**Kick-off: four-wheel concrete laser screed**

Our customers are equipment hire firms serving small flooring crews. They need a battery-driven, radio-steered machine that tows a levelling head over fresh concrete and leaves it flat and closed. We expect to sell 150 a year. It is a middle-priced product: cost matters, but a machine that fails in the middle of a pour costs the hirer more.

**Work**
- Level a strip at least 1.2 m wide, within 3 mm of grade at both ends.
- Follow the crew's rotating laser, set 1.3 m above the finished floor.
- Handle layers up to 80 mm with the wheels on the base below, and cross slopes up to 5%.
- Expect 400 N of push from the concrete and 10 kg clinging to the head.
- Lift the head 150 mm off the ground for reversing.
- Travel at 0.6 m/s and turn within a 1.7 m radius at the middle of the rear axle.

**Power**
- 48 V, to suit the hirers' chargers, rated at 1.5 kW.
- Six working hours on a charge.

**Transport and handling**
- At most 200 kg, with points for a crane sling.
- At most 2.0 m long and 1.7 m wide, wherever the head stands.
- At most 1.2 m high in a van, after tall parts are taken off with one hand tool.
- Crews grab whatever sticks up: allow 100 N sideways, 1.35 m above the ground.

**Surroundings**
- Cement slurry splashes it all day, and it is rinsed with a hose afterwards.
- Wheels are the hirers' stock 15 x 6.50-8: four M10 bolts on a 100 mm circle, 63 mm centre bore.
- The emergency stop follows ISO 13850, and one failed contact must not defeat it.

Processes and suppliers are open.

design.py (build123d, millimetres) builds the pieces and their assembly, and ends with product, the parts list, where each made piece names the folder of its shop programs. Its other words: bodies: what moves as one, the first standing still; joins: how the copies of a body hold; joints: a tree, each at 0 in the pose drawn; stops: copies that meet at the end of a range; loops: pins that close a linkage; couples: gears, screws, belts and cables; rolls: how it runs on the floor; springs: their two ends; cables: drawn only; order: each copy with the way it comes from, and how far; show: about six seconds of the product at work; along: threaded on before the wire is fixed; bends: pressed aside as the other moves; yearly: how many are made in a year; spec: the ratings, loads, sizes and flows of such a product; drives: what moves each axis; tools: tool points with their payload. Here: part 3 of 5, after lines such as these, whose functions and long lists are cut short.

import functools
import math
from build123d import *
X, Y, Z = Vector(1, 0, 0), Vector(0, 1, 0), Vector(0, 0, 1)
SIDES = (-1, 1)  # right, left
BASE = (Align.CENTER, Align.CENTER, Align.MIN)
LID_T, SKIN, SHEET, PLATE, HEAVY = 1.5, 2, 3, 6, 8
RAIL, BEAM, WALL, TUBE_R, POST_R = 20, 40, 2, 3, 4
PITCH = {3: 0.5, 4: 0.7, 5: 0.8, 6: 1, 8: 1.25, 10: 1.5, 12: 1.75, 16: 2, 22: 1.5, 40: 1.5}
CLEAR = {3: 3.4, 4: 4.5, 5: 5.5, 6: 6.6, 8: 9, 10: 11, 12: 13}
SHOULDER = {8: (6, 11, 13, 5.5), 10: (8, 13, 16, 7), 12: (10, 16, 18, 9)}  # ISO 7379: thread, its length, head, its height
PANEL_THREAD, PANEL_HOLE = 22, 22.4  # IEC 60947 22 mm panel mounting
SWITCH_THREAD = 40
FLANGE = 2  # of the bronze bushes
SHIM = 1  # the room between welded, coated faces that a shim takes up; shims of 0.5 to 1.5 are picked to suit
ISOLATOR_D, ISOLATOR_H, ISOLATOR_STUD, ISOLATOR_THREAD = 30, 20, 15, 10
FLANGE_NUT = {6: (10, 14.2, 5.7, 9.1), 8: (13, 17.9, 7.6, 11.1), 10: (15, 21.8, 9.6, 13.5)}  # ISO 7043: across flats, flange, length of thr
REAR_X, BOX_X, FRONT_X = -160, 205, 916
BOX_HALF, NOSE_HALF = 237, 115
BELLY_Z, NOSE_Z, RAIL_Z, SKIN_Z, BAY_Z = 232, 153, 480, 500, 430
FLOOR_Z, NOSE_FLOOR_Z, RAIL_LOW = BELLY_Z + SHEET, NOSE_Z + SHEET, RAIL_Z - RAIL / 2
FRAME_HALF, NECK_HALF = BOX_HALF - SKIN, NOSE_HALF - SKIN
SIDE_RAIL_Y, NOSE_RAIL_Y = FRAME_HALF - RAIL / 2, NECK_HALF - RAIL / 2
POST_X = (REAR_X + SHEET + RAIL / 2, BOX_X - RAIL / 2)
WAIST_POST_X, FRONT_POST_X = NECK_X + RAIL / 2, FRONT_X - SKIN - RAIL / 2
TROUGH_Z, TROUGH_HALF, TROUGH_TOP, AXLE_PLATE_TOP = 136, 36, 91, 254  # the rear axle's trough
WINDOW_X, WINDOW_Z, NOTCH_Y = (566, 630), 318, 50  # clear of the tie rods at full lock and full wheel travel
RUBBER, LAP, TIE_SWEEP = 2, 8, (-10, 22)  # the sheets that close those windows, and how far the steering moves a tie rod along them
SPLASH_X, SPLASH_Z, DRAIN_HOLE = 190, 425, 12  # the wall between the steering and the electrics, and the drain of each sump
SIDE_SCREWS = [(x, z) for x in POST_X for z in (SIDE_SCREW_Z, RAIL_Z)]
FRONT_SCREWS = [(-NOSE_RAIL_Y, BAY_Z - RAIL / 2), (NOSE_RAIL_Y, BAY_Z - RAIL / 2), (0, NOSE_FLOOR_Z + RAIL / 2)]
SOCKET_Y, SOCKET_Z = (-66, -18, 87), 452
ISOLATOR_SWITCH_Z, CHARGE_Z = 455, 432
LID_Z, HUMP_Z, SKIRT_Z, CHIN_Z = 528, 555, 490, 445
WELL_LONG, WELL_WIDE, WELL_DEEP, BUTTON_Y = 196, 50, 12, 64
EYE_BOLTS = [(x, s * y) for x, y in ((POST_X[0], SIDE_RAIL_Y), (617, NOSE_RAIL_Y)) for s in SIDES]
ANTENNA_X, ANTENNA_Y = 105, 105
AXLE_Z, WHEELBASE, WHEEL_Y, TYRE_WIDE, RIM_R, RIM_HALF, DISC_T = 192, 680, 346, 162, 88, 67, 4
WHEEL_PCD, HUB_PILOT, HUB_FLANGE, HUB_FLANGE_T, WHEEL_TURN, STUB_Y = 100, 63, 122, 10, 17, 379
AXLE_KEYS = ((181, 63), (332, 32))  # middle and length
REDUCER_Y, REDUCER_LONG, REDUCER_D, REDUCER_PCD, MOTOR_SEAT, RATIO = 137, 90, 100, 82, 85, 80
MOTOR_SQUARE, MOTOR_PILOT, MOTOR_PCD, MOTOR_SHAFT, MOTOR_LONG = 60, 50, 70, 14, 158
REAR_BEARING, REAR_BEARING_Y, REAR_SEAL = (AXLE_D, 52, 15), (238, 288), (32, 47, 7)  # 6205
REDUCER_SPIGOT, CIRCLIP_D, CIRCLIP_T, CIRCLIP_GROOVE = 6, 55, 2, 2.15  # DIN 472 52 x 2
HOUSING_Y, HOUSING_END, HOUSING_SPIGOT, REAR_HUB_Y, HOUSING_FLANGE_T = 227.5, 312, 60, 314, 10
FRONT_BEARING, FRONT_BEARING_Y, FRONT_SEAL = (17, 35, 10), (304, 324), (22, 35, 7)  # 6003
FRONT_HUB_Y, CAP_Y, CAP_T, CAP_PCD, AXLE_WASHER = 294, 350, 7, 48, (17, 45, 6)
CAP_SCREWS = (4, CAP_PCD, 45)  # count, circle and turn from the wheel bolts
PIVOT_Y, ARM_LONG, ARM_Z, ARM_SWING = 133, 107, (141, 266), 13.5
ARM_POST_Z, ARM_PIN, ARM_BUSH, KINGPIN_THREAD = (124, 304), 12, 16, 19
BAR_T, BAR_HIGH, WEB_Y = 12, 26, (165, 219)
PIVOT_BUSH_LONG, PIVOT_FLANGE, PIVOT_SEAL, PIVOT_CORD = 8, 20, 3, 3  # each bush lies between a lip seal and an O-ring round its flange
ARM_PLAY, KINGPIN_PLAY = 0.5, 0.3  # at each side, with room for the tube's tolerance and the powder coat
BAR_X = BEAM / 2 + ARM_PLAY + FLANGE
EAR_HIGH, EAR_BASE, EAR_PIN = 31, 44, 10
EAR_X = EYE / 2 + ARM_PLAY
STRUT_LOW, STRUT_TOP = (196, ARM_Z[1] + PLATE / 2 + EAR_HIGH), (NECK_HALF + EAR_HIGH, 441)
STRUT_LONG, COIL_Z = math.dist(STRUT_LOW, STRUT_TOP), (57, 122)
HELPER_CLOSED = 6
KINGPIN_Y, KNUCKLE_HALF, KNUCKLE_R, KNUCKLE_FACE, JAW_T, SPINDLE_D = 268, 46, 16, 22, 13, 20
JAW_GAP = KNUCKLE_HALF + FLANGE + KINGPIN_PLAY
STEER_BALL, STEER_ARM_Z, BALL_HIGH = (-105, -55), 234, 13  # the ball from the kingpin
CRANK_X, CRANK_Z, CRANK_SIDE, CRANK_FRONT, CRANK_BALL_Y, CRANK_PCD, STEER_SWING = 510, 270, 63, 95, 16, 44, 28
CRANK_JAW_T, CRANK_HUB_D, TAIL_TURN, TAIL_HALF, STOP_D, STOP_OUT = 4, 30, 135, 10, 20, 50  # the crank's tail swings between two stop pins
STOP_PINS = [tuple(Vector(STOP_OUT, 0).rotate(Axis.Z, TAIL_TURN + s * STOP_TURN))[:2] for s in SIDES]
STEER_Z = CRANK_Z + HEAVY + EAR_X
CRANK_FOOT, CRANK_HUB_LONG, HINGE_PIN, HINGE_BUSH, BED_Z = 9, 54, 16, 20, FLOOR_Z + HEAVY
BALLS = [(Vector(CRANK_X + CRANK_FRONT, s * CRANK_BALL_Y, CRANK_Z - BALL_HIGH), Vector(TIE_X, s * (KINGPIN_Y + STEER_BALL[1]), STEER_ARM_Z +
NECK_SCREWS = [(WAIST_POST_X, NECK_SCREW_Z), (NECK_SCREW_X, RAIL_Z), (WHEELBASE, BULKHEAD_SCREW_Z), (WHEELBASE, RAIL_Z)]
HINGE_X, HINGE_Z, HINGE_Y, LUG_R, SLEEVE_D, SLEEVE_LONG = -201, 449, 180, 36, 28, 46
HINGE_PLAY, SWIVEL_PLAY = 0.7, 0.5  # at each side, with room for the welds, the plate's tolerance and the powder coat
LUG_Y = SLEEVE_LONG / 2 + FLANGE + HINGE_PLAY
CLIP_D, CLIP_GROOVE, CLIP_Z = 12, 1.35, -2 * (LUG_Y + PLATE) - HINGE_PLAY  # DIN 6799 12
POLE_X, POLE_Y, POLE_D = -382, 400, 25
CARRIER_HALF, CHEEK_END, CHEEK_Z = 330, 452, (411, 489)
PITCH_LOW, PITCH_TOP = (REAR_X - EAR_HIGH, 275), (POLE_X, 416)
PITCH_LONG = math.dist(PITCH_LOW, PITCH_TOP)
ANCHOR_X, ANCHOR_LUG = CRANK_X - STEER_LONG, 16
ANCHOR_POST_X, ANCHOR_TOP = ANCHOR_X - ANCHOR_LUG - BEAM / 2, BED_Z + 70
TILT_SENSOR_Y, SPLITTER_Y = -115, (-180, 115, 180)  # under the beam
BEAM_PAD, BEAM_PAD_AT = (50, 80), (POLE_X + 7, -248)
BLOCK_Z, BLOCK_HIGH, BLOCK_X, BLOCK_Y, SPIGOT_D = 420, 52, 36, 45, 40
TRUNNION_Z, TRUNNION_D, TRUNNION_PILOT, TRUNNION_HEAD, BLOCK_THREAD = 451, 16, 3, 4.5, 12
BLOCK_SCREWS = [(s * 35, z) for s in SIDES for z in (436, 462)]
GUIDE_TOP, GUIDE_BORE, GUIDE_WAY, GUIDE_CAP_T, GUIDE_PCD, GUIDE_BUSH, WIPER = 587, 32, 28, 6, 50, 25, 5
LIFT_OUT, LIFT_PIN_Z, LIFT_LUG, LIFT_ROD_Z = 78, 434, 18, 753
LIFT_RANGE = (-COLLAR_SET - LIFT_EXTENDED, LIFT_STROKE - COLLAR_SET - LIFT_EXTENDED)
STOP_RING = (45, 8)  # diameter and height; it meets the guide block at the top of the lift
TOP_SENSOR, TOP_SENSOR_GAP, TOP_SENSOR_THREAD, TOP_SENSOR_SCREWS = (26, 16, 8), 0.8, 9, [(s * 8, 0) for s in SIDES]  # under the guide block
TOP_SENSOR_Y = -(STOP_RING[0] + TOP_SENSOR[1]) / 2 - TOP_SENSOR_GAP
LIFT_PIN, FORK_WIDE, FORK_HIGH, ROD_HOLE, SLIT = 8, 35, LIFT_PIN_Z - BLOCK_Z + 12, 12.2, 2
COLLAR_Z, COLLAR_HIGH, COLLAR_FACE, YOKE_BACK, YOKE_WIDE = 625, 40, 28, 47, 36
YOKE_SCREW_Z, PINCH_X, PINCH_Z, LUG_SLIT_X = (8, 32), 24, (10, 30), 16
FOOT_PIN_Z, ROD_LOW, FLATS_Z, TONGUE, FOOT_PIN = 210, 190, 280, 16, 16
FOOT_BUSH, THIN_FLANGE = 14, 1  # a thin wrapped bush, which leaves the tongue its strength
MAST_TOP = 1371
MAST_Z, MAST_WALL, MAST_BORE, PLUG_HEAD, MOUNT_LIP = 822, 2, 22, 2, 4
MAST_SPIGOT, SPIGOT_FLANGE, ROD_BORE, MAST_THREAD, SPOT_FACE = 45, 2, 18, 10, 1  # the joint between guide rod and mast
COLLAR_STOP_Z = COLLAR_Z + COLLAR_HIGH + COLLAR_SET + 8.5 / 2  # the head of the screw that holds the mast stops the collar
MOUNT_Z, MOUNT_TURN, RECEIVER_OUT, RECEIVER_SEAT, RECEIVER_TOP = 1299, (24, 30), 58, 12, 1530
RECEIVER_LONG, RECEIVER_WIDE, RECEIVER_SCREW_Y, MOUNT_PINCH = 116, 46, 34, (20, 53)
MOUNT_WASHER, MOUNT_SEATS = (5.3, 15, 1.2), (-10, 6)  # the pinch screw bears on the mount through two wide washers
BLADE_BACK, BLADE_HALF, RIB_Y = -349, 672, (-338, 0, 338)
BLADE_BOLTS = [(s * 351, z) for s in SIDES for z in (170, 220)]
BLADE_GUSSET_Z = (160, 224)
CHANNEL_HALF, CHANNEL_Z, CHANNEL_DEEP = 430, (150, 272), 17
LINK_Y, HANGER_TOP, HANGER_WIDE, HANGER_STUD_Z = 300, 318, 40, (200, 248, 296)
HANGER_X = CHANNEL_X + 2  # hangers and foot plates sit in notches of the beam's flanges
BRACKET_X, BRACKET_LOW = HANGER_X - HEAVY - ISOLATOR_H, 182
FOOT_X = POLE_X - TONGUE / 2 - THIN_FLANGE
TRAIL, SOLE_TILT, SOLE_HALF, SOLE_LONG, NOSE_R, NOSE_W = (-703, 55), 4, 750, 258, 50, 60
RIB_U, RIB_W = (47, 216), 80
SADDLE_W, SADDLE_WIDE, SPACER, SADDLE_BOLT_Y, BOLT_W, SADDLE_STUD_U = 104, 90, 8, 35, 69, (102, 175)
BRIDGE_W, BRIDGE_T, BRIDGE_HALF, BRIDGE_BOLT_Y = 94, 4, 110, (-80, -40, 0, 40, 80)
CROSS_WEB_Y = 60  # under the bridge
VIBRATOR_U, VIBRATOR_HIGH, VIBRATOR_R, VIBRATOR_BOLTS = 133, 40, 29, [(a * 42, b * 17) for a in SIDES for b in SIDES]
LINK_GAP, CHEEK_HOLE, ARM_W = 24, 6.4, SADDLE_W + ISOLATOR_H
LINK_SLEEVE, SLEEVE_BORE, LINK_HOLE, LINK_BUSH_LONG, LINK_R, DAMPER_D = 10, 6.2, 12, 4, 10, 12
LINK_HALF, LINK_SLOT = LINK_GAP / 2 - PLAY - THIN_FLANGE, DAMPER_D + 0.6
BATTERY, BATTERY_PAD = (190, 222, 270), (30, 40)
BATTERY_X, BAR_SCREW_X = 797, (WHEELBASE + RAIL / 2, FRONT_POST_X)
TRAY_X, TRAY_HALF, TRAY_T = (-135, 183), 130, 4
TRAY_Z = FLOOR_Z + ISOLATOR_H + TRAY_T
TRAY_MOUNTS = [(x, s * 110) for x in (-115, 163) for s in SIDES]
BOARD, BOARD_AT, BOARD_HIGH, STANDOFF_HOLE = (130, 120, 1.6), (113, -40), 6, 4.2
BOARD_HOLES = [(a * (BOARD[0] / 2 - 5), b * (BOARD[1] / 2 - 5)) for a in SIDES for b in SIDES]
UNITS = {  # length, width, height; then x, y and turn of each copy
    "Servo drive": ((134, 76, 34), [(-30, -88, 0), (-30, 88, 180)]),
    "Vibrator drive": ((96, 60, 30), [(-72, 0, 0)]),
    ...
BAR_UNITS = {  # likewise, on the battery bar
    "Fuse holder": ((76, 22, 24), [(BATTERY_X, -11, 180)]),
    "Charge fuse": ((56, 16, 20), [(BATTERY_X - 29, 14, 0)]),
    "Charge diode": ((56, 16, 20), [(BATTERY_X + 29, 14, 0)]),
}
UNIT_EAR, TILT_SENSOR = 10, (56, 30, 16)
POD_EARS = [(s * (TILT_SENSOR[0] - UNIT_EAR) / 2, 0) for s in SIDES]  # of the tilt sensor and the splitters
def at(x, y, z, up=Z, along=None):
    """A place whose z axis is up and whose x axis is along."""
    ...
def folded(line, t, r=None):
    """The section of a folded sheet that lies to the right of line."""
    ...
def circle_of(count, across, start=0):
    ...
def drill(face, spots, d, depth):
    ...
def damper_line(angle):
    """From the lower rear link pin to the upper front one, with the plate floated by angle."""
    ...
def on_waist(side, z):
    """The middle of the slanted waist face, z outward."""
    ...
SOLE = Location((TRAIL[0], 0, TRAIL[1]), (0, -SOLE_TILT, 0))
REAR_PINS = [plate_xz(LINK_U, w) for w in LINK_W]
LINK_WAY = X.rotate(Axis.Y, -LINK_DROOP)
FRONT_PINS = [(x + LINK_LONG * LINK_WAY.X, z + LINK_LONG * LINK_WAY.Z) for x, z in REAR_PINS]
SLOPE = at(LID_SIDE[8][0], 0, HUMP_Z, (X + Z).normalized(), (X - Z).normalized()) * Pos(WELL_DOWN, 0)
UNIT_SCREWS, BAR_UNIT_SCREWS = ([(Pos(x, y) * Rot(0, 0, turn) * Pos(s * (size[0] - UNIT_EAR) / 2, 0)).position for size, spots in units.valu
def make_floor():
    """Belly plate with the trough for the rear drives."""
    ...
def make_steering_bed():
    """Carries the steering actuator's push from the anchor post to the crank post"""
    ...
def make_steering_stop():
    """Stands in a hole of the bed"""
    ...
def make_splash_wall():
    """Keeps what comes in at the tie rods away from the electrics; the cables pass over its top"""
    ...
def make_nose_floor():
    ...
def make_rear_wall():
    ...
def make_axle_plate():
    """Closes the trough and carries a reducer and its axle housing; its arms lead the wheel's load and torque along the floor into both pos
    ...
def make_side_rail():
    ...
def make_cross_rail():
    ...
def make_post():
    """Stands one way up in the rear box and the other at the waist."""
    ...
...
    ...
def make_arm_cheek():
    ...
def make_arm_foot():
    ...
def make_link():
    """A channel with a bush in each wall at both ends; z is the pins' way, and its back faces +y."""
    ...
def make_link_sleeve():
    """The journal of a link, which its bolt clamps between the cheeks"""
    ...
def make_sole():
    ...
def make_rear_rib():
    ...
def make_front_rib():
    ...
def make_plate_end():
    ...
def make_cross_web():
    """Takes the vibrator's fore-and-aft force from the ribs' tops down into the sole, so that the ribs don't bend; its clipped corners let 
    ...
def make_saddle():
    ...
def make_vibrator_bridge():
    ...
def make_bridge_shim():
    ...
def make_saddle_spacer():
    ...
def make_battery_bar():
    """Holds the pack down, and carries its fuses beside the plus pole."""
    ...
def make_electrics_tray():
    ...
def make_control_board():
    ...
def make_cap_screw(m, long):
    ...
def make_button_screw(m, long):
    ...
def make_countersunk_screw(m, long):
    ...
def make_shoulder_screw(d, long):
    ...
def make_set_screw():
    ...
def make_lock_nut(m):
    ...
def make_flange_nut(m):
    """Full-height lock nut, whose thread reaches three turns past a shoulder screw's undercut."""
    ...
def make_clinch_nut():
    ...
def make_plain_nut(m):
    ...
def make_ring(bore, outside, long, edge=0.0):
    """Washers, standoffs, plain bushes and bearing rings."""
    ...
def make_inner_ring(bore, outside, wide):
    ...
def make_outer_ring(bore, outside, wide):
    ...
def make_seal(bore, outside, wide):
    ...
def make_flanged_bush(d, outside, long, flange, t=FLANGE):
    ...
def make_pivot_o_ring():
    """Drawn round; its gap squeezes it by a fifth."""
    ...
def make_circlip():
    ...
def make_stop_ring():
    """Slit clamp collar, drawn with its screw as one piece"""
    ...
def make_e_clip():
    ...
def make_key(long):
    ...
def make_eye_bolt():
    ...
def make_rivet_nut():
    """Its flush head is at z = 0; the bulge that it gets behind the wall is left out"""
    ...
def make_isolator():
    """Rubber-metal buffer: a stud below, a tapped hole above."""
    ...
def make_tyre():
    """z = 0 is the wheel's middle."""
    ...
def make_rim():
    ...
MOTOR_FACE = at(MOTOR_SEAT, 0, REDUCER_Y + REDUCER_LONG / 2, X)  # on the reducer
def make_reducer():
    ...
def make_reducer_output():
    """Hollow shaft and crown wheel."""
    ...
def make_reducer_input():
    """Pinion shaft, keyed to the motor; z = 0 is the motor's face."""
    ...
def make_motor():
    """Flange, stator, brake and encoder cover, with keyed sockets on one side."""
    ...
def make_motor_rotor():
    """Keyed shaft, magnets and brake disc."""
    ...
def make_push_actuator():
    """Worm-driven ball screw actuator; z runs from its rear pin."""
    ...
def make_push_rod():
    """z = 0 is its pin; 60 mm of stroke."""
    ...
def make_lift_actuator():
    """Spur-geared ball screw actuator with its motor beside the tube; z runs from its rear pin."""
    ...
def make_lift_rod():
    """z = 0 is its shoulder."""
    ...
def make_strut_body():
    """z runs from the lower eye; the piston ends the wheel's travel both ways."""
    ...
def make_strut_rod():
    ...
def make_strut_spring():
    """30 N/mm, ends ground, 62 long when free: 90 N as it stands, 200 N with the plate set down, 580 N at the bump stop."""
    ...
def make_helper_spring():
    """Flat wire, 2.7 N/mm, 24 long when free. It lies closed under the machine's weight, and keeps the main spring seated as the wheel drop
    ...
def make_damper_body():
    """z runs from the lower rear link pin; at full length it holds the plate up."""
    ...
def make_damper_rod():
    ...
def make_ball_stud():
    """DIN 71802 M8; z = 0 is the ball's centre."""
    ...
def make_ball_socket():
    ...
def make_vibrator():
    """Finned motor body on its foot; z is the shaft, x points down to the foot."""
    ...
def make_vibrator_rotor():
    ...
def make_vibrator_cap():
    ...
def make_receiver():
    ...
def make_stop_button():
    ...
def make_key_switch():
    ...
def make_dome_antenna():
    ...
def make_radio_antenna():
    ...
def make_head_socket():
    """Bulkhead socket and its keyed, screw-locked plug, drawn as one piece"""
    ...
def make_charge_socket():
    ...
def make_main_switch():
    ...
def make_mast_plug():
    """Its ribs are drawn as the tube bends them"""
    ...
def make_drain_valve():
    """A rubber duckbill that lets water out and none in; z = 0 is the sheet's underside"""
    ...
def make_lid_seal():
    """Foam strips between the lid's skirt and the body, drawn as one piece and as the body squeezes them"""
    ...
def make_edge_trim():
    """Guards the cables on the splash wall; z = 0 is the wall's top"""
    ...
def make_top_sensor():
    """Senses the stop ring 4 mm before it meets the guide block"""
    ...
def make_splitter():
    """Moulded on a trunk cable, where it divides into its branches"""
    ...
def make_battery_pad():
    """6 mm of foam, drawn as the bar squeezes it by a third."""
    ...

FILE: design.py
def make_battery():
    """On four feet, clear of the wet floor, with a handle at each side."""
    foot, grip, top = 8, 68, BATTERY[2]
    with BuildPart() as pack:
        with BuildSketch(Plane.XY.offset(foot)):
            RectangleRounded(*BATTERY[:2], 6)
        extrude(amount=top - foot)
        with GridLocations(BATTERY[0] - 50, BATTERY[1] - 50, 2, 2):
            Cylinder(15, foot, align=BASE)
        with Locations(*[(-65, s * 55, top) for s in SIDES]):
            Cylinder(9, 16, align=BASE)
        for s in SIDES:
            extrude(Plane.XZ.offset(s * 82) * folded([(-grip, top), (-grip, top + 55), (grip, top + 55), (grip, top)], 10, 14), 8, both=True)
    return pack.part


def make_unit(long, wide, high):
    """A cased module with two screw ears, fins and a terminal strip."""
    case = long - 2 * UNIT_EAR
    with BuildPart() as unit:
        Box(long, wide, SHEET, align=BASE)
        Box(case, wide, high, align=BASE)
        if wide > 50:
            with Locations((0, -8, high)), GridLocations(0, 8, 1, int(wide // 10) - 1):
                Box(case, 4, 10, mode=Mode.SUBTRACT)
        with Locations((0, wide / 2 - 7, high)):
            Box(case - 10, 10, 6, align=BASE)
        drill(at(0, 0, SHEET), [(s * (long - UNIT_EAR) / 2, 0) for s in SIDES], CLEAR[4], SHEET)
    return unit.part


# ---------------------------------------------------------------- Places

def side_plate(y, t, x=0, z=0):
    """For a plate drawn in side view, with its middle at y."""
    return at(x, y + t / 2, z, -Y)


def fork(place, gap, t):
    """Two plates of thickness t, each gap from place."""
    return [place * Pos(0, 0, gap), place * Pos(0, 0, -gap - t)]


def under(place, grip):
    """Where the nut of a screw at place sits."""
    return place * Location((0, 0, -grip), (180, 0, 0))


def pole(side, z):
    return at(POLE_X, side * POLE_Y, z, Z, side * X)


REAR = [at(0, 0, AXLE_Z, s * Y, Z) for s in SIDES]
FRONT = [at(WHEELBASE, 0, AXLE_Z, s * Y, Z) for s in SIDES]
TURNED = [axle * Rot(0, 0, -s * WHEEL_TURN) for axles in (REAR, FRONT) for s, axle in zip(SIDES, axles)]
ARM_PIVOTS = [(s * y, z) for s in SIDES for z in ARM_Z for y in (PIVOT_Y, PIVOT_Y + ARM_LONG)]
ARM_PINS = [at(WHEELBASE - 35, y, z, -X) for y, z in ARM_PIVOTS]
KNUCKLES = [at(WHEELBASE, s * KINGPIN_Y, AXLE_Z, Z, s * X) for s in SIDES]
ARM_SEATS = [at(WHEELBASE + d * BAR_X, y, z, d * X) for y, z in ARM_PIVOTS for d in SIDES]
JAW_SEATS = [p * at(0, 0, d * JAW_GAP, d * Z) for p in KNUCKLES for d in SIDES]
PIVOT_SEATS = [(p, BAR_T, ARM_PLAY) for p in ARM_SEATS] + [(p, JAW_T, KINGPIN_PLAY) for p in JAW_SEATS]  # the mouth of each bush's bore, its length and the end play
STRUT_ENDS = [[Vector(WHEELBASE, s * y, z) for y, z in (STRUT_LOW, STRUT_TOP)] for s in SIDES]
STRUT_WAYS = [(top - low).normalized() for low, top in STRUT_ENDS]
STRUTS = [at(*low, way, X.cross(way)) for (low, _), way in zip(STRUT_ENDS, STRUT_WAYS)]
TIE_WAYS = [(outer - inner).normalized() for inner, outer in BALLS]
STUDS = [at(*ball, d * Z) for pair in BALLS for ball, d in zip(pair, SIDES)]
BALL_SOCKETS = [at(*ball, X.cross(way) * s * d, -d * way) for s, pair, way in zip(SIDES, BALLS, TIE_WAYS) for ball, d in zip(pair, SIDES)]
CRANK_HUB_Z = BED_Z + CRANK_FOOT + FLANGE + 0.1
CRANK_TOP = CRANK_HUB_Z + CRANK_HUB_LONG + FLANGE
STEER_PINS = [at(ANCHOR_X, -CRANK_SIDE, STEER_Z + EAR_X + PLATE), at(CRANK_X, -CRANK_SIDE, STEER_Z + EAR_X + CRANK_JAW_T)]
PITCH_WAY = Vector(PITCH_TOP[0] - PITCH_LOW[0], 0, PITCH_TOP[1] - PITCH_LOW[1]).normalized()
PITCH_ACTUATOR = at(PITCH_LOW[0], 0, PITCH_LOW[1], PITCH_WAY, Y.cross(PITCH_WAY))
EYE_PINS = [at(*(end - X * 17.5), -X) for ends in STRUT_ENDS for end in ends] + [at(x, 17.5, z, Y) for x, z in (PITCH_LOW, PITCH_TOP)]
HINGE_PINS = [at(HINGE_X, s * (HINGE_Y + LUG_Y + PLATE), HINGE_Z, s * Y) for s in SIDES]
TRUNNIONS = [at(POLE_X + d * (BLOCK_X + PLATE + 2 * SWIVEL_PLAY), -POLE_Y, TRUNNION_Z, d * X) for d in SIDES]
LIFTS = [at(POLE_X, s * (POLE_Y + LIFT_OUT), LIFT_PIN_Z, Z, s * Y) for s in SIDES]
LIFT_PINS = [at(POLE_X - 17.5, s * (POLE_Y + LIFT_OUT), LIFT_PIN_Z, -X) for s in SIDES]
COLLARS = [at(POLE_X, -POLE_Y, COLLAR_Z + COLLAR_HIGH, -Z), at(POLE_X, POLE_Y, COLLAR_Z)]
FEET = [at(HANGER_X - HEAVY, s * POLE_Y, FOOT_PIN_Z, -X) for s in SIDES]
FOOT_WASHERS = [at(FOOT_X - 0.05, s * POLE_Y, FOOT_PIN_Z, -X) for s in SIDES]
MOUNTS = [Location((POLE_X, s * POLE_Y, MOUNT_Z), (0, 0, turn)) for s, turn in zip(SIDES, MOUNT_TURN)]
BEAM_BOLTS = [at(BLADE_BACK + SHEET, y, z, X) for y, z in BLADE_BOLTS]
BUFFERS = [at(HANGER_X - HEAVY, s * LINK_Y, z, -X) for s in SIDES for z in HANGER_STUD_Z]
BUFFERS += [SOLE * Pos(u, s * LINK_Y, SADDLE_W) for s in SIDES for u in SADDLE_STUD_U] + [at(x, y, FLOOR_Z) for x, y in TRAY_MOUNTS]
LINK_PINS = [at(x, s * (LINK_Y + LINK_GAP / 2 + SHEET), z, s * Y) for s in SIDES for x, z in FRONT_PINS + REAR_PINS]
LINK_GRIP = LINK_GAP + 2 * SHEET
DAMPER_WAY = Vector(damper_line(0).X, 0, damper_line(0).Y).normalized()
DAMPERS = [at(REAR_PINS[0][0], s * LINK_Y, REAR_PINS[0][1], DAMPER_WAY, Y.cross(DAMPER_WAY)) for s in SIDES]
RIB_FACES = ((RIB_U[0], -1), (RIB_U[1] + SKIN, 1))
SADDLE_SEATS = [SOLE * at(u, s * LINK_Y + b * SADDLE_BOLT_Y, BOLT_W, d * X) for u, d in RIB_FACES for s in SIDES for b in SIDES]
BRIDGE_SEATS = [SOLE * at(u, y, BOLT_W, d * X) for u, d in RIB_FACES for y in BRIDGE_BOLT_Y]
VIBRATOR = SOLE * at(VIBRATOR_U, 0, BRIDGE_W + VIBRATOR_HIGH, Y, -Z)
VIBRATOR_FEET = [SOLE * Pos(VIBRATOR_U + u, y, BRIDGE_W + 8) for u, y in VIBRATOR_BOLTS]
WELL = SLOPE * Pos(0, 0, -LID_T - WELL_DEEP)
FITTINGS = [(WELL * Pos(0, s * BUTTON_Y, LID_T), LID_T) for s in SIDES] + [(at(ANTENNA_X, s * ANTENNA_Y, HUMP_Z), LID_T) for s in SIDES]
FITTINGS += [(at(REAR_X, y, SOCKET_Z, -X), SHEET) for y in SOCKET_Y] + [(on_waist(1, CHARGE_Z), SKIN)]
PANEL_SCREWS = [at(x, s * half, z, s * Y) for s in SIDES for half, spots in ((BOX_HALF, SIDE_SCREWS), (NOSE_HALF, NECK_SCREWS)) for x, z in spots]
PANEL_SCREWS += [at(FRONT_X, y, z, X) for y, z in FRONT_SCREWS]
SENSOR, *SPLITTERS = (at(POLE_X, y, HINGE_Z - BEAM / 2, -Z, Y) for y in (TILT_SENSOR_Y, *SPLITTER_Y))
SENSOR_EARS = [pod * Pos(*spot) for pod in (SENSOR, *SPLITTERS) for spot in POD_EARS]
TOP_SENSORS = [pole(s, BLOCK_Z) * at(0, TOP_SENSOR_Y, 0, -Z) for s in SIDES]
BAR_ENDS = [at(x, 0, BAY_Z) for x in BAR_SCREW_X]


def each(places, piece):
    return [place * piece for place in places]


def unit_places(name):
    """A unit's size, and the place of each copy on the tray or the battery bar."""
    (size, spots), z = (UNITS[name], TRAY_Z) if name in UNITS else (BAR_UNITS[name], BAY_Z + SHEET)
    return size, [Location((x, y, z), (0, 0, turn)) for x, y, turn in spots]


def unit_copies(name):
    size, places = unit_places(name)
    return each(places, make_unit(*size))


if __name__ == "__main__":
    assembly = Compound(children=[
        Location() * make_floor(),  # Floor-1
        Location() * make_nose_floor(),  # Nose floor-1
        at(REAR_X, 0, 0, X) * make_rear_wall(),  # Rear wall-1
        *each([side_plate(s * (FRAME_HALF - HEAVY / 2), HEAVY, 0, AXLE_Z) for s in SIDES], make_axle_plate()),  # Axle plate
        *each([at(REAR_X + SHEET, s * SIDE_RAIL_Y, RAIL_Z, s * Z) for s in SIDES], make_side_rail()),  # Side rail
        *each([at(x, RAIL - FRAME_HALF, RAIL_Z, Z, Y) for x in POST_X], make_cross_rail()),  # Cross rail
        *each([at(x, s * SIDE_RAIL_Y, FLOOR_Z, -s * X, Z) for s in SIDES for x in POST_X] + [at(WAIST_POST_X, s * NOSE_RAIL_Y, RAIL_LOW, s * X, -Z) for s in SIDES], make_post()),  # Post

        *each([at(BOX_X, s * NOSE_RAIL_Y, RAIL_Z, s * Z) for s in SIDES], make_nose_rail()),  # Nose rail
        *each([at(WHEELBASE, s * NOSE_RAIL_Y, NOSE_FLOOR_Z, -s * X, Z) for s in SIDES], make_bulkhead_post()),  # Bulkhead post
        *each([at(FRONT_POST_X, s * NOSE_RAIL_Y, NOSE_FLOOR_Z, Y, Z) for s in SIDES], make_front_post()),  # Front post
        *each([at(FRONT_POST_X, NECK_HALF - RAIL, FRONT_SCREWS[2][1], Z, -Y)] + [at(x, NECK_HALF - RAIL, BAY_Z - RAIL / 2, -X, -Y) for x in BAR_SCREW_X], make_nose_tie()),  # Nose tie
        *each([at(WHEELBASE, s * PIVOT_Y, ARM_POST_Z[0], X, Z) for s in SIDES], make_arm_post()),  # Arm post
        *each([at(WHEELBASE, s * PIVOT_Y, z) for s in SIDES for z in (ARM_POST_Z[0] - SHEET, ARM_POST_Z[1])] + [at(ANCHOR_POST_X, -CRANK_SIDE, ANCHOR_TOP)], make_post_cap()),  # Post cap
        *each([p for foot in (*(at(WHEELBASE, s * NECK_HALF, STRUT_TOP[1], -s * X, Z) for s in SIDES), *(at(WHEELBASE, s * STRUT_LOW[0], STRUT_LOW[1] - EAR_HIGH, X) for s in SIDES), at(REAR_X, 0, PITCH_LOW[1], Y, -Z)) for p in fork(foot, EAR_X, PLATE)], make_ear()),  # Ear
        *each([at(REAR_X - PLATE, s * HINGE_Y, HINGE_Z, X) for s in SIDES], make_hinge_pad()),  # Hinge pad
        *each([p for s in SIDES for p in fork(at(HINGE_X, s * HINGE_Y, HINGE_Z, -Y), LUG_Y, PLATE)], make_hinge_lug()),  # Hinge lug
        *each([at(x, y, RAIL_Z + RAIL / 2) for x, y in EYE_BOLTS], make_eye_boss()),  # Eye boss
        *each(fork(at(REAR_X + SHEET, 0, FLOOR_Z, Y, Z), EAR_X + (PLATE - SHEET) / 2, SHEET), make_wall_gusset()),  # Wall gusset
        at(0, 0, FLOOR_Z) * make_steering_bed(),  # Steering bed-1
        at(ANCHOR_POST_X, -CRANK_SIDE, BED_Z, X, Z) * make_anchor_post(),  # Anchor post-1
        *each(fork(at(ANCHOR_X - ANCHOR_LUG, -CRANK_SIDE, STEER_Z, Z, -Y), EAR_X, PLATE), make_anchor_lug()),  # Anchor lug
        *each([at(CRANK_X + x, y, FLOOR_Z) for x, y in STOP_PINS], make_steering_stop()),  # Steering stop
        at(SPLASH_X, 0, 0, X) * make_splash_wall(),  # Splash wall-1
        at(SPLASH_X, 0, SPLASH_Z) * make_edge_trim(),  # Edge trim-1
        *each([at(0, 0, TROUGH_Z), at(WHEELBASE, 0, NOSE_Z)], make_drain_valve()),  # Drain valve
        *each([side_plate(s * (NOSE_HALF - SKIN / 2), SKIN) for s in SIDES], make_nose_side()),  # Nose side
        Location() * make_right_waist_panel(),  # Right waist panel-1
        Location() * make_left_waist_panel(),  # Left waist panel-1
        *each([at(0, 0, SKIN_Z + SKIN, -Z), at(0, 0, SKIN_Z)], make_waist_ledge()),  # Waist ledge
        *each([side_plate(s * (BOX_HALF - SKIN / 2), SKIN) for s in SIDES], make_side_panel()),  # Side panel
        *each([side_plate(s * (NOSE_HALF - SKIN / 2), SKIN) for s in SIDES], make_neck_panel()),  # Neck panel
        at(FRONT_X - SKIN, 0, 0, X) * make_front_panel(),  # Front panel-1
        *each([p * Pos(0, 0, -SKIN) for p in PANEL_SCREWS] + BAR_ENDS + SENSOR_EARS, make_rivet_nut()),  # Rivet nut
        *each(PANEL_SCREWS, make_button_screw(4, 12)),  # Panel screw
        *each([side_plate(s * (NECK_HALF - RUBBER / 2), RUBBER) for s in SIDES], make_window_curtain()),  # Window curtain
        *each([at(0, s * (NECK_HALF + NOTCH_Y - LAP) / 2, FLOOR_Z) for s in SIDES], make_notch_flap()),  # Notch flap

        Location() * make_lid_top(),  # Lid top-1
        Location() * make_right_skirt(),  # Right skirt-1
        Location() * make_left_skirt(),  # Left skirt-1
        Location() * make_lid_seal(),  # Lid seal-1
        WELL * make_switch_well(),  # Switch well-1
        *each([Location((x, y, LID_Z), (0, 0, turn)) for (x, y), turn in zip(EYE_BOLTS, (50, 60, 55, 55))], make_eye_bolt()),  # Eye bolt
        FITTINGS[0][0] * make_stop_button(),  # Stop button-1
        FITTINGS[1][0] * make_key_switch(),  # Key switch-1
        FITTINGS[2][0] * make_radio_antenna(),  # Radio antenna-1
        FITTINGS[3][0] * make_dome_antenna(),  # Dome antenna-1
        *each([place for place, _ in FITTINGS[4:7]], make_head_socket()),  # Head socket
        FITTINGS[7][0] * make_charge_socket(),  # Charge socket-1
        *each([under(place, t) for place, t in FITTINGS], make_plain_nut(PANEL_THREAD)),  # Panel nut
        on_waist(-1, ISOLATOR_SWITCH_Z) * make_main_switch(),  # Main switch-1
        under(on_waist(-1, ISOLATOR_SWITCH_Z), SKIN) * make_plain_nut(SWITCH_THREAD),  # Main switch nut-1

        *each(REAR, make_reducer()),  # Reducer
        *each(TURNED[:2], make_reducer_output()),  # Reducer output
        *each([p * MOTOR_FACE for p in REAR], make_reducer_input()),  # Reducer input
        *each([p * MOTOR_FACE for p in REAR], make_motor()),  # Motor
        *each([p * MOTOR_FACE for p in REAR], make_motor_rotor()),  # Motor rotor
        *each([p * MOTOR_FACE * Pos(*spot, 8) for p in REAR for spot in circle_of(4, MOTOR_PCD, 45)], make_cap_screw(5, 16)),  # Motor screw
        *each(REAR, make_axle_housing()),  # Axle housing
        *each([p * Pos(*spot, FRAME_HALF + HOUSING_FLANGE_T) for p in REAR for spot in circle_of(4, REDUCER_PCD, 45)], make_cap_screw(8, 30)),  # Housing screw
        *each([p * Pos(0, 0, y) for p in REAR for y in REAR_BEARING_Y], make_outer_ring(*REAR_BEARING)),  # Rear bearing outer
        *each([p * Pos(0, 0, y) for p in REAR for y in REAR_BEARING_Y], make_inner_ring(*REAR_BEARING)),  # Rear bearing inner
        *each([p * Pos(0, 0, REAR_BEARING_Y[0] + REAR_BEARING[2]) for p in REAR], make_rear_outer_spacer()),  # Rear outer spacer
        *each([p * Pos(0, 0, REAR_BEARING_Y[0] + REAR_BEARING[2]) for p in REAR], make_rear_inner_spacer()),  # Rear inner spacer
        *each([p * Pos(0, 0, REAR_BEARING_Y[0] - CIRCLIP_T) for p in REAR], make_circlip()),  # Bearing circlip
        *each([p * Pos(0, 0, HOUSING_END - REAR_SEAL[2]) for p in REAR], make_seal(*REAR_SEAL)),  # Rear seal
        *each([p * Pos(0, 0, REAR_BEARING_Y[1] + REAR_BEARING[2]) for p in REAR], make_seal_sleeve()),  # Seal sleeve
        *each(TURNED[:2], make_rear_axle()),  # Rear axle
        *each([p * Pos(0, 0, AXLE_KEYS[0][0]) for p in TURNED[:2]], make_key(AXLE_KEYS[0][1])),  # Reducer key
        *each([p * Pos(0, 0, AXLE_KEYS[1][0]) for p in TURNED[:2]], make_key(AXLE_KEYS[1][1])),  # Hub key
        *each(TURNED[:2], make_rear_hub()),  # Rear hub
        *each([p * Pos(0, 0, CAP_Y + 2) for p in REAR], make_ring(*AXLE_WASHER)),  # Axle washer
        *each([p * Pos(0, 0, CAP_Y + 2 + AXLE_WASHER[2]) for p in REAR], make_lock_nut(16)),  # Axle nut
        *each([p * Pos(0, 0, WHEEL_Y) for p in TURNED], make_rim()),  # Rim
        *each([p * Pos(0, 0, WHEEL_Y) for p in TURNED], make_tyre()),  # Tyre
        *each([p * Pos(*spot, WHEEL_Y) for p in TURNED for spot in circle_of(4, WHEEL_PCD)], make_cap_screw(10, 16)),  # Wheel bolt

        *each([p for s in SIDES for z in ARM_Z for p in fork(at(WHEELBASE, s * PIVOT_Y, z, X, s * Y), BAR_X, BAR_T)], make_arm_bar()),  # Arm bar
        *each([at(WHEELBASE, s * sum(WEB_Y) / 2, z - PLATE / 2) for s in SIDES for z in ARM_Z], make_arm_web()),  # Arm web
        *each([p * Pos(0, 0, -FLANGE) for p, _, _ in PIVOT_SEATS], make_flanged_bush(ARM_PIN, ARM_BUSH, PIVOT_BUSH_LONG, PIVOT_FLANGE)),  # Pivot bush
        *each([p * Pos(0, 0, long - PIVOT_SEAL) for p, long, _ in PIVOT_SEATS], make_ring(ARM_PIN - 0.04, ARM_BUSH, PIVOT_SEAL, 0.3)),  # Pivot seal
        *each([p * Pos(0, 0, -(FLANGE + play) / 2) for p, _, play in PIVOT_SEATS], make_pivot_o_ring()),  # Pivot O-ring
        *each(ARM_PINS, make_shoulder_screw(ARM_PIN, 70)),  # Arm pin
        *each([under(p, 70) for p in ARM_PINS], make_flange_nut(10)),  # Arm pin nut
        *each([at(WHEELBASE - s * BEAM / 2, s * (PIVOT_Y + ARM_LONG), AXLE_Z, s * X, s * Y) for s in SIDES], make_upright()),  # Upright
        *each([p * at(0, 0, d * (KNUCKLE_HALF + 16), d * Z) for p in KNUCKLES for d in SIDES], make_shoulder_screw(ARM_PIN, 16)),  # Stub pin
        *each(KNUCKLES, make_knuckle()),  # Knuckle
        *each([at(WHEELBASE, -KINGPIN_Y, STEER_ARM_Z, -Z), at(WHEELBASE, KINGPIN_Y, STEER_ARM_Z - HEAVY)], make_steering_arm()),  # Steering arm
        *each(FRONT, make_spindle()),  # Spindle
        *each([p * at(KNUCKLE_R, 9, 0, X) for p in KNUCKLES], make_set_screw()),  # Spindle set screw
        *each(TURNED[2:], make_front_hub()),  # Front hub
        *each([p * Pos(0, 0, y) for p in FRONT for y in FRONT_BEARING_Y], make_outer_ring(*FRONT_BEARING)),  # Front bearing outer
        *each([p * Pos(0, 0, y) for p in FRONT for y in FRONT_BEARING_Y], make_inner_ring(*FRONT_BEARING)),  # Front bearing inner
        *each([p * Pos(0, 0, FRONT_BEARING_Y[0] + FRONT_BEARING[2]) for p in FRONT], make_front_outer_spacer()),  # Front outer spacer
        *each([p * Pos(0, 0, FRONT_BEARING_Y[0] + FRONT_BEARING[2]) for p in FRONT], make_front_inner_spacer()),  # Front inner spacer
        *each([under(p, -FRONT_HUB_Y - FRONT_SEAL[2]) for p in FRONT], make_seal(*FRONT_SEAL)),  # Front seal
        *each([p * Pos(0, 0, FRONT_BEARING_Y[1] + FRONT_BEARING[2]) for p in FRONT], make_ring(13, 20, 2)),  # Spindle washer
        *each([p * Pos(0, 0, FRONT_BEARING_Y[1] + FRONT_BEARING[2] + 2) for p in FRONT], make_lock_nut(12)),  # Spindle nut
        *each(TURNED[2:], make_hub_cap()),  # Hub cap
        *each([p * Pos(*spot, CAP_Y + CAP_T) for p in TURNED[2:] for spot in circle_of(*CAP_SCREWS)], make_countersunk_screw(4, 12)),  # Hub cap screw
        *each(STRUTS, make_strut_body()),  # Strut body
        *each(STRUTS, make_strut_rod()),  # Strut rod
        *each([p * Pos(0, 0, COIL_Z[0] + HELPER_CLOSED) for p in STRUTS], make_strut_spring()),  # Strut spring
        *each([p * Pos(0, 0, COIL_Z[0]) for p in STRUTS], make_helper_spring()),  # Helper spring
        *each(EYE_PINS, make_shoulder_screw(EAR_PIN, 35)),  # Eye pin
        *each([under(p, 35) for p in EYE_PINS], make_flange_nut(8)),  # Eye pin nut

        at(CRANK_X, 0, BED_Z) * make_crank_post(),  # Crank post-1
        *each([at(CRANK_X + x, y, BED_Z + CRANK_FOOT) for x, y in circle_of(4, CRANK_PCD, 45)], make_cap_screw(6, 16)),  # Crank post screw
        at(CRANK_X, 0, CRANK_HUB_Z) * make_crank_hub(),  # Crank hub-1
        at(CRANK_X, 0, CRANK_Z) * make_crank(),  # Crank-1
        at(CRANK_X, 0, STEER_Z + EAR_X) * make_crank_jaw(),  # Crank jaw-1
        *each([at(CRANK_X, 0, CRANK_HUB_Z - FLANGE), at(CRANK_X, 0, CRANK_TOP, -Z)] + [at(HINGE_X, s * HINGE_Y + d * (SLEEVE_LONG / 2 + FLANGE), HINGE_Z, -d * Y) for s in SIDES for d in SIDES], make_flanged_bush(HINGE_PIN, HINGE_BUSH, 16, 26)),  # Hinge bush
        at(CRANK_X, 0, CRANK_TOP + 0.1) * make_ring(13, 24, 2.5),  # Crank washer-1
        at(CRANK_X, 0, CRANK_TOP + 2.6) * make_lock_nut(12),  # Crank nut-1
        at(ANCHOR_X, -CRANK_SIDE, STEER_Z, X) * make_push_actuator(),  # Steering actuator-1
        at(CRANK_X, -CRANK_SIDE, STEER_Z, X) * make_push_rod(),  # Steering rod-1
        *each(STEER_PINS, make_shoulder_screw(EAR_PIN, 35)),  # Steering pin
        *each([under(p, 35) for p in STEER_PINS], make_flange_nut(8)),  # Steering pin nut
        *each(STUDS, make_ball_stud()),  # Ball stud
        *each(BALL_SOCKETS, make_ball_socket()),  # Ball socket
        *each([under(p, BALL_HIGH + HEAVY) for p in STUDS], make_lock_nut(8)),  # Ball stud nut
        *each([at(*(inner + outer) / 2, way, X.cross(way)) for (inner, outer), way in zip(BALLS, TIE_WAYS)], make_tie_rod()),  # Tie rod
        *each([p * at(30, 0, 0, X) for p in BALL_SOCKETS], make_plain_nut(8)),  # Tie rod nut

        at(POLE_X, 0, HINGE_Z, Z, Y) * make_carrier_beam(),  # Carrier beam-1
        at(*BEAM_PAD_AT, HINGE_Z + BEAM / 2) * make_beam_pad(),  # Beam pad-1
        *each([at(POLE_X + BEAM / 2, s * HINGE_Y, HINGE_Z, Y) for s in SIDES], make_carrier_arm()),  # Carrier arm
        *each([at(HINGE_X, s * HINGE_Y - SLEEVE_LONG / 2, HINGE_Z, Y) for s in SIDES], make_hinge_sleeve()),  # Hinge sleeve
        *each([at(POLE_X + BEAM / 2, s * HINGE_Y + d * BEAM / 2, HINGE_Z + d * SHEET / 2, -d * Z, d * Y) for s in SIDES for d in SIDES], make_arm_gusset()),  # Arm gusset
        *each([at(POLE_X + s * d * SHEET / 2, s * CARRIER_HALF, HINGE_Z + d * BEAM / 2, -s * d * X, -s * Y) for s in SIDES for d in SIDES] + [p for s in SIDES for p in fork(at(HANGER_X, s * LINK_Y, CHANNEL_Z[1], Y, Z), LINK_GAP / 2, SHEET)], make_box_gusset()),  # Gusset
        *each([side_plate(s * (CARRIER_HALF + PLATE / 2), PLATE, POLE_X, sum(CHEEK_Z) / 2) for s in SIDES], make_box_end()),  # Box end
        *each(fork(at(POLE_X, -POLE_Y, 0, -X, -Y), BLOCK_X + SWIVEL_PLAY, PLATE), make_swivel_cheek()),  # Swivel cheek
        *each(fork(at(POLE_X + SHIM / 2, POLE_Y, 0, X), BLOCK_X + SHIM / 2, PLATE), make_fixed_cheek()),  # Fixed cheek
        *each(fork(at(POLE_X, 0, HINGE_Z - BEAM / 2, Y), EAR_X, PLATE), make_rod_lug()),  # Rod lug
        *each(HINGE_PINS, make_hinge_pin()),  # Hinge pin
        *each([p * Pos(0, 0, CLIP_Z - CLIP_GROOVE + 0.02) for p in HINGE_PINS], make_e_clip()),  # Hinge clip
        PITCH_ACTUATOR * make_push_actuator(),  # Pitch actuator-1
        PITCH_ACTUATOR * Pos(0, 0, PITCH_LONG) * make_push_rod(),  # Pitch rod-1
        SENSOR * make_unit(*TILT_SENSOR),  # Tilt sensor-1
        *each(SPLITTERS, make_splitter()),  # Splitter
        *each([p * Pos(0, 0, SHEET) for p in SENSOR_EARS], make_cap_screw(4, 12)),  # Sensor screw

        *each([pole(s, BLOCK_Z) for s in SIDES], make_guide_block()),  # Guide block
        *each([pole(s, BLOCK_Z) for s in SIDES], make_guide_tube()),  # Guide tube
        *each([pole(s, z) for s in SIDES for z in (BLOCK_Z + WIPER, GUIDE_TOP - WIPER - GUIDE_BUSH)], make_ring(POLE_D + 0.06, GUIDE_BORE, GUIDE_BUSH, 0.4)),  # Guide bush
        *each([pole(s, z) for s in SIDES for z in (BLOCK_Z, GUIDE_TOP - WIPER)], make_ring(POLE_D, GUIDE_BORE, WIPER, 0.4)),  # Wiper
        *each([pole(s, GUIDE_TOP) for s in SIDES], make_guide_cap()),  # Guide cap
        *each([pole(s, GUIDE_TOP + GUIDE_CAP_T) * Pos(*spot) for s in SIDES for spot in circle_of(4, GUIDE_PCD, 20)], make_countersunk_screw(4, 12)),  # Guide cap screw
        at(POLE_X + BLOCK_X, POLE_Y, 0, X) * make_block_shim(),  # Block shim-1
        *each([at(POLE_X + SHIM / 2 + d * (BLOCK_X + SHIM / 2 + PLATE), POLE_Y + y, z, d * X) for d in SIDES for y, z in BLOCK_SCREWS], make_button_screw(6, 16)),  # Block screw
        *each(TOP_SENSORS, make_top_sensor()),  # Top sensor
        *each([p * Pos(*spot, TOP_SENSOR[2]) for p in TOP_SENSORS for spot in TOP_SENSOR_SCREWS], make_cap_screw(3, 16)),  # Top sensor screw
        *each(TRUNNIONS, make_trunnion()),  # Trunnion
        *each([p * Pos(0, 0, TRUNNION_HEAD) for p in TRUNNIONS], make_countersunk_screw(8, 25)),  # Trunnion screw
        *each(LIFTS, make_lift_actuator()),  # Lift actuator
        *each([p * Pos(0, 0, LIFT_ROD_Z - LIFT_PIN_Z) for p in LIFTS], make_lift_rod()),  # Lift rod
        *each(LIFT_PINS, make_shoulder_screw(LIFT_PIN, 35)),  # Lift pin
        *each([under(p, 35) for p in LIFT_PINS], make_flange_nut(6)),  # Lift pin nut
        *each([p * Pos(0, 0, LIFT_ROD_Z + HEAVY - LIFT_PIN_Z) for p in LIFTS], make_lock_nut(12)),  # Lift rod nut
        *each([pole(s, ROD_LOW) for s in SIDES], make_guide_rod()),  # Guide rod
        *each([pole(s, BLOCK_Z - LIFT_RANGE[1] - STOP_RING[1]) for s in SIDES], make_stop_ring()),  # Stop ring
        *each(COLLARS, make_collar()),  # Collar
        *each([p * at(PINCH_X, -13.5, z, -Y) for p in COLLARS for z in PINCH_Z], make_cap_screw(6, 30)),  # Collar screw
        *each([at(POLE_X, s * POLE_Y, COLLAR_Z, s * X, s * Y) for s in SIDES], make_yoke()),  # Yoke
        *each([at(POLE_X, s * (POLE_Y + YOKE_BACK), COLLAR_Z + z, s * Y) for s in SIDES for z in YOKE_SCREW_Z], make_cap_screw(6, 30)),  # Yoke screw
        *each([pole(s, MAST_Z) for s in SIDES], make_mast()),  # Mast
        *each([pole(s, MAST_Z) for s in SIDES], make_mast_spigot()),  # Mast spigot
        *each([pole(s, COLLAR_STOP_Z) * at(0, SPOT_FACE - POLE_D / 2, 0, -Y) for s in SIDES], make_cap_screw(5, 10)),  # Mast screw
        *each([at(POLE_X, s * POLE_Y, MAST_TOP - PLUG_HEAD) for s in SIDES], make_mast_plug()),  # Mast plug
        *each(MOUNTS, make_receiver_mount()),  # Receiver mount
        *each([p * at(x, *MOUNT_PINCH, d * X) for p in MOUNTS for x, d in zip(MOUNT_SEATS, SIDES)], make_ring(*MOUNT_WASHER)),  # Mount washer
        *each([p * at(MOUNT_SEATS[0] - MOUNT_WASHER[2], *MOUNT_PINCH, -X) for p in MOUNTS], make_cap_screw(5, 25)),  # Mount screw
        *each([p * at(MOUNT_SEATS[1] + MOUNT_WASHER[2], *MOUNT_PINCH, X) for p in MOUNTS], make_lock_nut(5)),  # Mount nut
        *each([p * Pos(RECEIVER_OUT, 0, RECEIVER_SEAT) for p in MOUNTS], make_receiver()),  # Receiver
        *each([p * at(RECEIVER_OUT, s * RECEIVER_SCREW_Y, 5, -Z) for p in MOUNTS for s in SIDES], make_cap_screw(5, 16)),  # Receiver screw

        Location() * make_blade(),  # Blade-1
        *each([side_plate(y, SHEET) for y in RIB_Y], make_blade_rib()),  # Blade rib
        *each([side_plate(s * (BLADE_HALF + SHEET / 2), SHEET) for s in SIDES], make_blade_end()),  # Blade end
        *each([at(BLADE_BACK + SHEET, s * BLADE_HALF, z - s * SHEET / 2, s * Z, -s * Y) for s in SIDES for z in BLADE_GUSSET_Z], make_blade_gusset()),  # Blade gusset
        Location() * make_blade_beam(),  # Blade beam-1

        *each([side_plate(s * (CHANNEL_HALF + SHEET / 2), SHEET) for s in SIDES], make_beam_end()),  # Beam end
        *each([at(HANGER_X - HEAVY, s * POLE_Y, 0, X) for s in SIDES], make_foot_plate()),  # Foot plate
        *each(FEET, make_foot_pin()),  # Foot pin
        *each(FEET, make_thrust_washer()),  # Thrust washer
        *each([at(FOOT_X, s * POLE_Y, FOOT_PIN_Z, X) for s in SIDES], make_flanged_bush(ARM_PIN, FOOT_BUSH, TONGUE, PIVOT_FLANGE, THIN_FLANGE)),  # Foot bush
        *each(FOOT_WASHERS, make_ring(10.5, 20, 2)),  # Foot washer
        *each([p * Pos(0, 0, 2) for p in FOOT_WASHERS], make_lock_nut(10)),  # Foot nut
        *each([at(HANGER_X - HEAVY, s * LINK_Y, 0, X) for s in SIDES], make_hanger()),  # Hanger
        *each(BEAM_BOLTS, make_button_screw(8, 16)),  # Blade bolt
        *each([under(p, 2 * SHEET) for p in BEAM_BOLTS], make_lock_nut(8)),  # Blade nut
        *each(BUFFERS, make_isolator()),  # Isolator
        *each([p * Pos(0, 0, ISOLATOR_H + SHEET) for p in BUFFERS[:10]] + [at(x, y, TRAY_Z) for x, y in TRAY_MOUNTS], make_button_screw(8, 12)),  # Isolator screw
        *each([under(p, SHEET) for p in BUFFERS[6:]], make_lock_nut(8)),  # Isolator nut
        *each([at(BRACKET_X, s * LINK_Y, 0, -X, Z) for s in SIDES], make_bracket_back()),  # Bracket back
        *each([p for s in SIDES for p in fork(at(0, s * LINK_Y, 0, -Y), LINK_GAP / 2, SHEET)], make_bracket_cheek()),  # Bracket cheek
        *each([at(x, s * LINK_Y, z, -d * Y, LINK_WAY) for s in SIDES for (x, z), d in zip(REAR_PINS, SIDES)], make_link()),  # Link
        *each([at(x, s * LINK_Y + d * (LINK_HALF + THIN_FLANGE), z, -d * Y) for s in SIDES for ends in zip(FRONT_PINS, REAR_PINS) for x, z in ends for d in SIDES], make_flanged_bush(LINK_SLEEVE, LINK_HOLE, LINK_BUSH_LONG, 18, THIN_FLANGE)),  # Link bush
        *each([under(p, SHEET) for p in LINK_PINS], make_link_sleeve()),  # Link sleeve
        *each(DAMPERS, make_damper_body()),  # Damper body
        *each(DAMPERS, make_damper_rod()),  # Damper rod
        *each(LINK_PINS, make_button_screw(6, 40)),  # Link pin
        *each([under(p, LINK_GRIP) for p in LINK_PINS], make_lock_nut(6)),  # Link pin nut
        *each([SOLE * Pos(0, s * LINK_Y, ARM_W) for s in SIDES], make_arm_foot()),  # Plate arm foot
        *each([SOLE * p for s in SIDES for p in fork(at(0, s * LINK_Y, 0, -Y), LINK_GAP / 2, SHEET)], make_arm_cheek()),  # Plate arm cheek

        SOLE * make_sole(),  # Sole-1
        SOLE * at(RIB_U[0], 0, 0, X) * make_rear_rib(),  # Rear rib-1
        SOLE * at(RIB_U[1], 0, 0, X) * make_front_rib(),  # Front rib-1
        *each([SOLE * side_plate(s * (SOLE_HALF - SHEET / 2), SHEET) for s in SIDES], make_plate_end()),  # Plate end
        *each([SOLE * side_plate(s * CROSS_WEB_Y, SHEET) for s in SIDES], make_cross_web()),  # Cross web
        *each([SOLE * Pos(0, s * LINK_Y) for s in SIDES], make_saddle()),  # Saddle
        *each(SADDLE_SEATS, make_saddle_spacer()),  # Saddle spacer
        *each([p * Pos(0, 0, SPACER + SHEET) for p in SADDLE_SEATS], make_button_screw(6, 25)),  # Saddle bolt
        SOLE * make_vibrator_bridge(),  # Vibrator bridge-1
        SOLE * at(RIB_U[1] + SKIN, 0, 0, X) * make_bridge_shim(),  # Bridge shim-1
        *each([SOLE * at(u + d * (gap + BRIDGE_T), y, BOLT_W, d * X) for (u, d), gap in zip(RIB_FACES, (0, SHIM)) for y in BRIDGE_BOLT_Y], make_button_screw(6, 16)),  # Bridge bolt
        *each([under(p, SKIN) for p in BRIDGE_SEATS], make_clinch_nut()),  # Bridge nut
        *each([under(p, SKIN) for p in SADDLE_SEATS], make_lock_nut(6)),  # Rib nut
        VIBRATOR * make_vibrator(),  # Vibrator-1
        VIBRATOR * make_vibrator_rotor(),  # Vibrator rotor-1
        *each([VIBRATOR, under(VIBRATOR, 0)], make_vibrator_cap()),  # Vibrator cap
        *each(VIBRATOR_FEET, make_cap_screw(6, 25)),  # Vibrator bolt
        *each([under(p, 8 + BRIDGE_T) for p in VIBRATOR_FEET], make_lock_nut(6)),  # Vibrator nut

        at(BATTERY_X, 0, NOSE_FLOOR_Z) * make_battery(),  # Battery-1
        at(0, 0, BAY_Z) * make_battery_bar(),  # Battery bar-1
        *each([at(BATTERY_X + s * 75, 0, BAY_Z, -Z) for s in SIDES], make_battery_pad()),  # Battery pad
        *each([p * Pos(0, 0, SHEET) for p in BAR_ENDS], make_cap_screw(4, 12)),  # Battery bar screw
        at(0, 0, TRAY_Z - TRAY_T) * make_electrics_tray(),  # Electrics tray-1
        *unit_copies("Servo drive"),  # Servo drive
        *unit_copies("Vibrator drive"),  # Vibrator drive
        *unit_copies("Radio receiver"),  # Radio receiver
        *unit_copies("Converter"),  # Converter
        *unit_copies("Fuse holder"),  # Fuse holder
        *unit_copies("Branch fuse"),  # Branch fuse
        *unit_copies("Contactor"),  # Contactor
        *unit_copies("Precharge relay"),  # Precharge relay
        *unit_copies("Safety relay"),  # Safety relay
        *unit_copies("Charge fuse"),  # Charge fuse
        *unit_copies("Charge diode"),  # Charge diode
        *each([at(p.X, p.Y, TRAY_Z + SHEET) for p in UNIT_SCREWS] + [at(p.X, p.Y, BAY_Z + 2 * SHEET) for p in BAR_UNIT_SCREWS], make_cap_screw(4, 8)),  # Unit screw
        *each([at(*BOARD_AT, TRAY_Z - TRAY_T) * Pos(*spot) for spot in BOARD_HOLES], make_ring(3, STANDOFF_HOLE, TRAY_T + BOARD_HIGH)),  # Standoff
        at(*BOARD_AT, TRAY_Z + BOARD_HIGH) * make_control_board(),  # Control board-1
        *each([at(*BOARD_AT, TRAY_Z + BOARD_HIGH + BOARD[2]) * Pos(*spot) for spot in BOARD_HOLES], make_cap_screw(3, 8)),  # Board screw
    ])


# ---------------------------------------------------------------- The product

GREY, ORANGE, BLACK, ZINC = "#6f747e paint", "#fa6e1e paint", "#1f1f21 paint", "zinc steel"
S235, S355, DC01, C45, AL = "mild steel S235", "structural steel S355", "steel DC01", "steel C45", "aluminium 6061-T6"


def made(material, finish, *names):
    return {name: {"folder": name.lower().replace(" ", "_"), "material": material, "finish": finish} for name in names}


def standard(code, *names, **more):
    return {name: {"bought": code, **more} for name in names}


def bought(name, material, finish, grams, *threads):
    return {"bought": name, "material": material, "finish": finish, "grams": grams, **({"threads": list(threads)} if threads else {})}


def thread(male, m, place, start, end):
    return {"male": male, "d": m, "pitch": PITCH[m], "from": list((place * Pos(0, 0, start)).position), "to": list((place * Pos(0, 0, end)).position)}


def shoulder_screw(d, long, grams):
    m, tip = SHOULDER[d][:2]
    return bought(f"ISO 7379 shoulder screw {d} x {long}, M{m}", "bolt steel 23MnB4", "blackened steel", grams, thread(True, m, Pos(), -long, -long - tip))


def flange_nut(m, grams):
    return bought(f"ISO 7043 flanged nylon-insert lock nut M{m}", "cold-heading steel C10C", ZINC, grams, thread(False, m, Pos(), 0, FLANGE_NUT[m][2]))


def fitting(name, finish, grams):
    return bought(name, "PA6-GF30", finish, grams, thread(True, PANEL_THREAD, Pos(), 0, -12))


def copies(name, first, last=None):
    return [f"{name}-{k}" for k in range(first, (last or first) + 1)]


def of(k, *names):
    """The copies in set k (0 right, 1 left) of each name, or of (name, copies in a set, copies before the first set)."""
    sets = [(n, 1, 0) if isinstance(n, str) else (*n, 0)[:3] for n in names]
    return [copy for name, count, before in sets for copy in copies(name, before + k * count + 1, before + (k + 1) * count)]
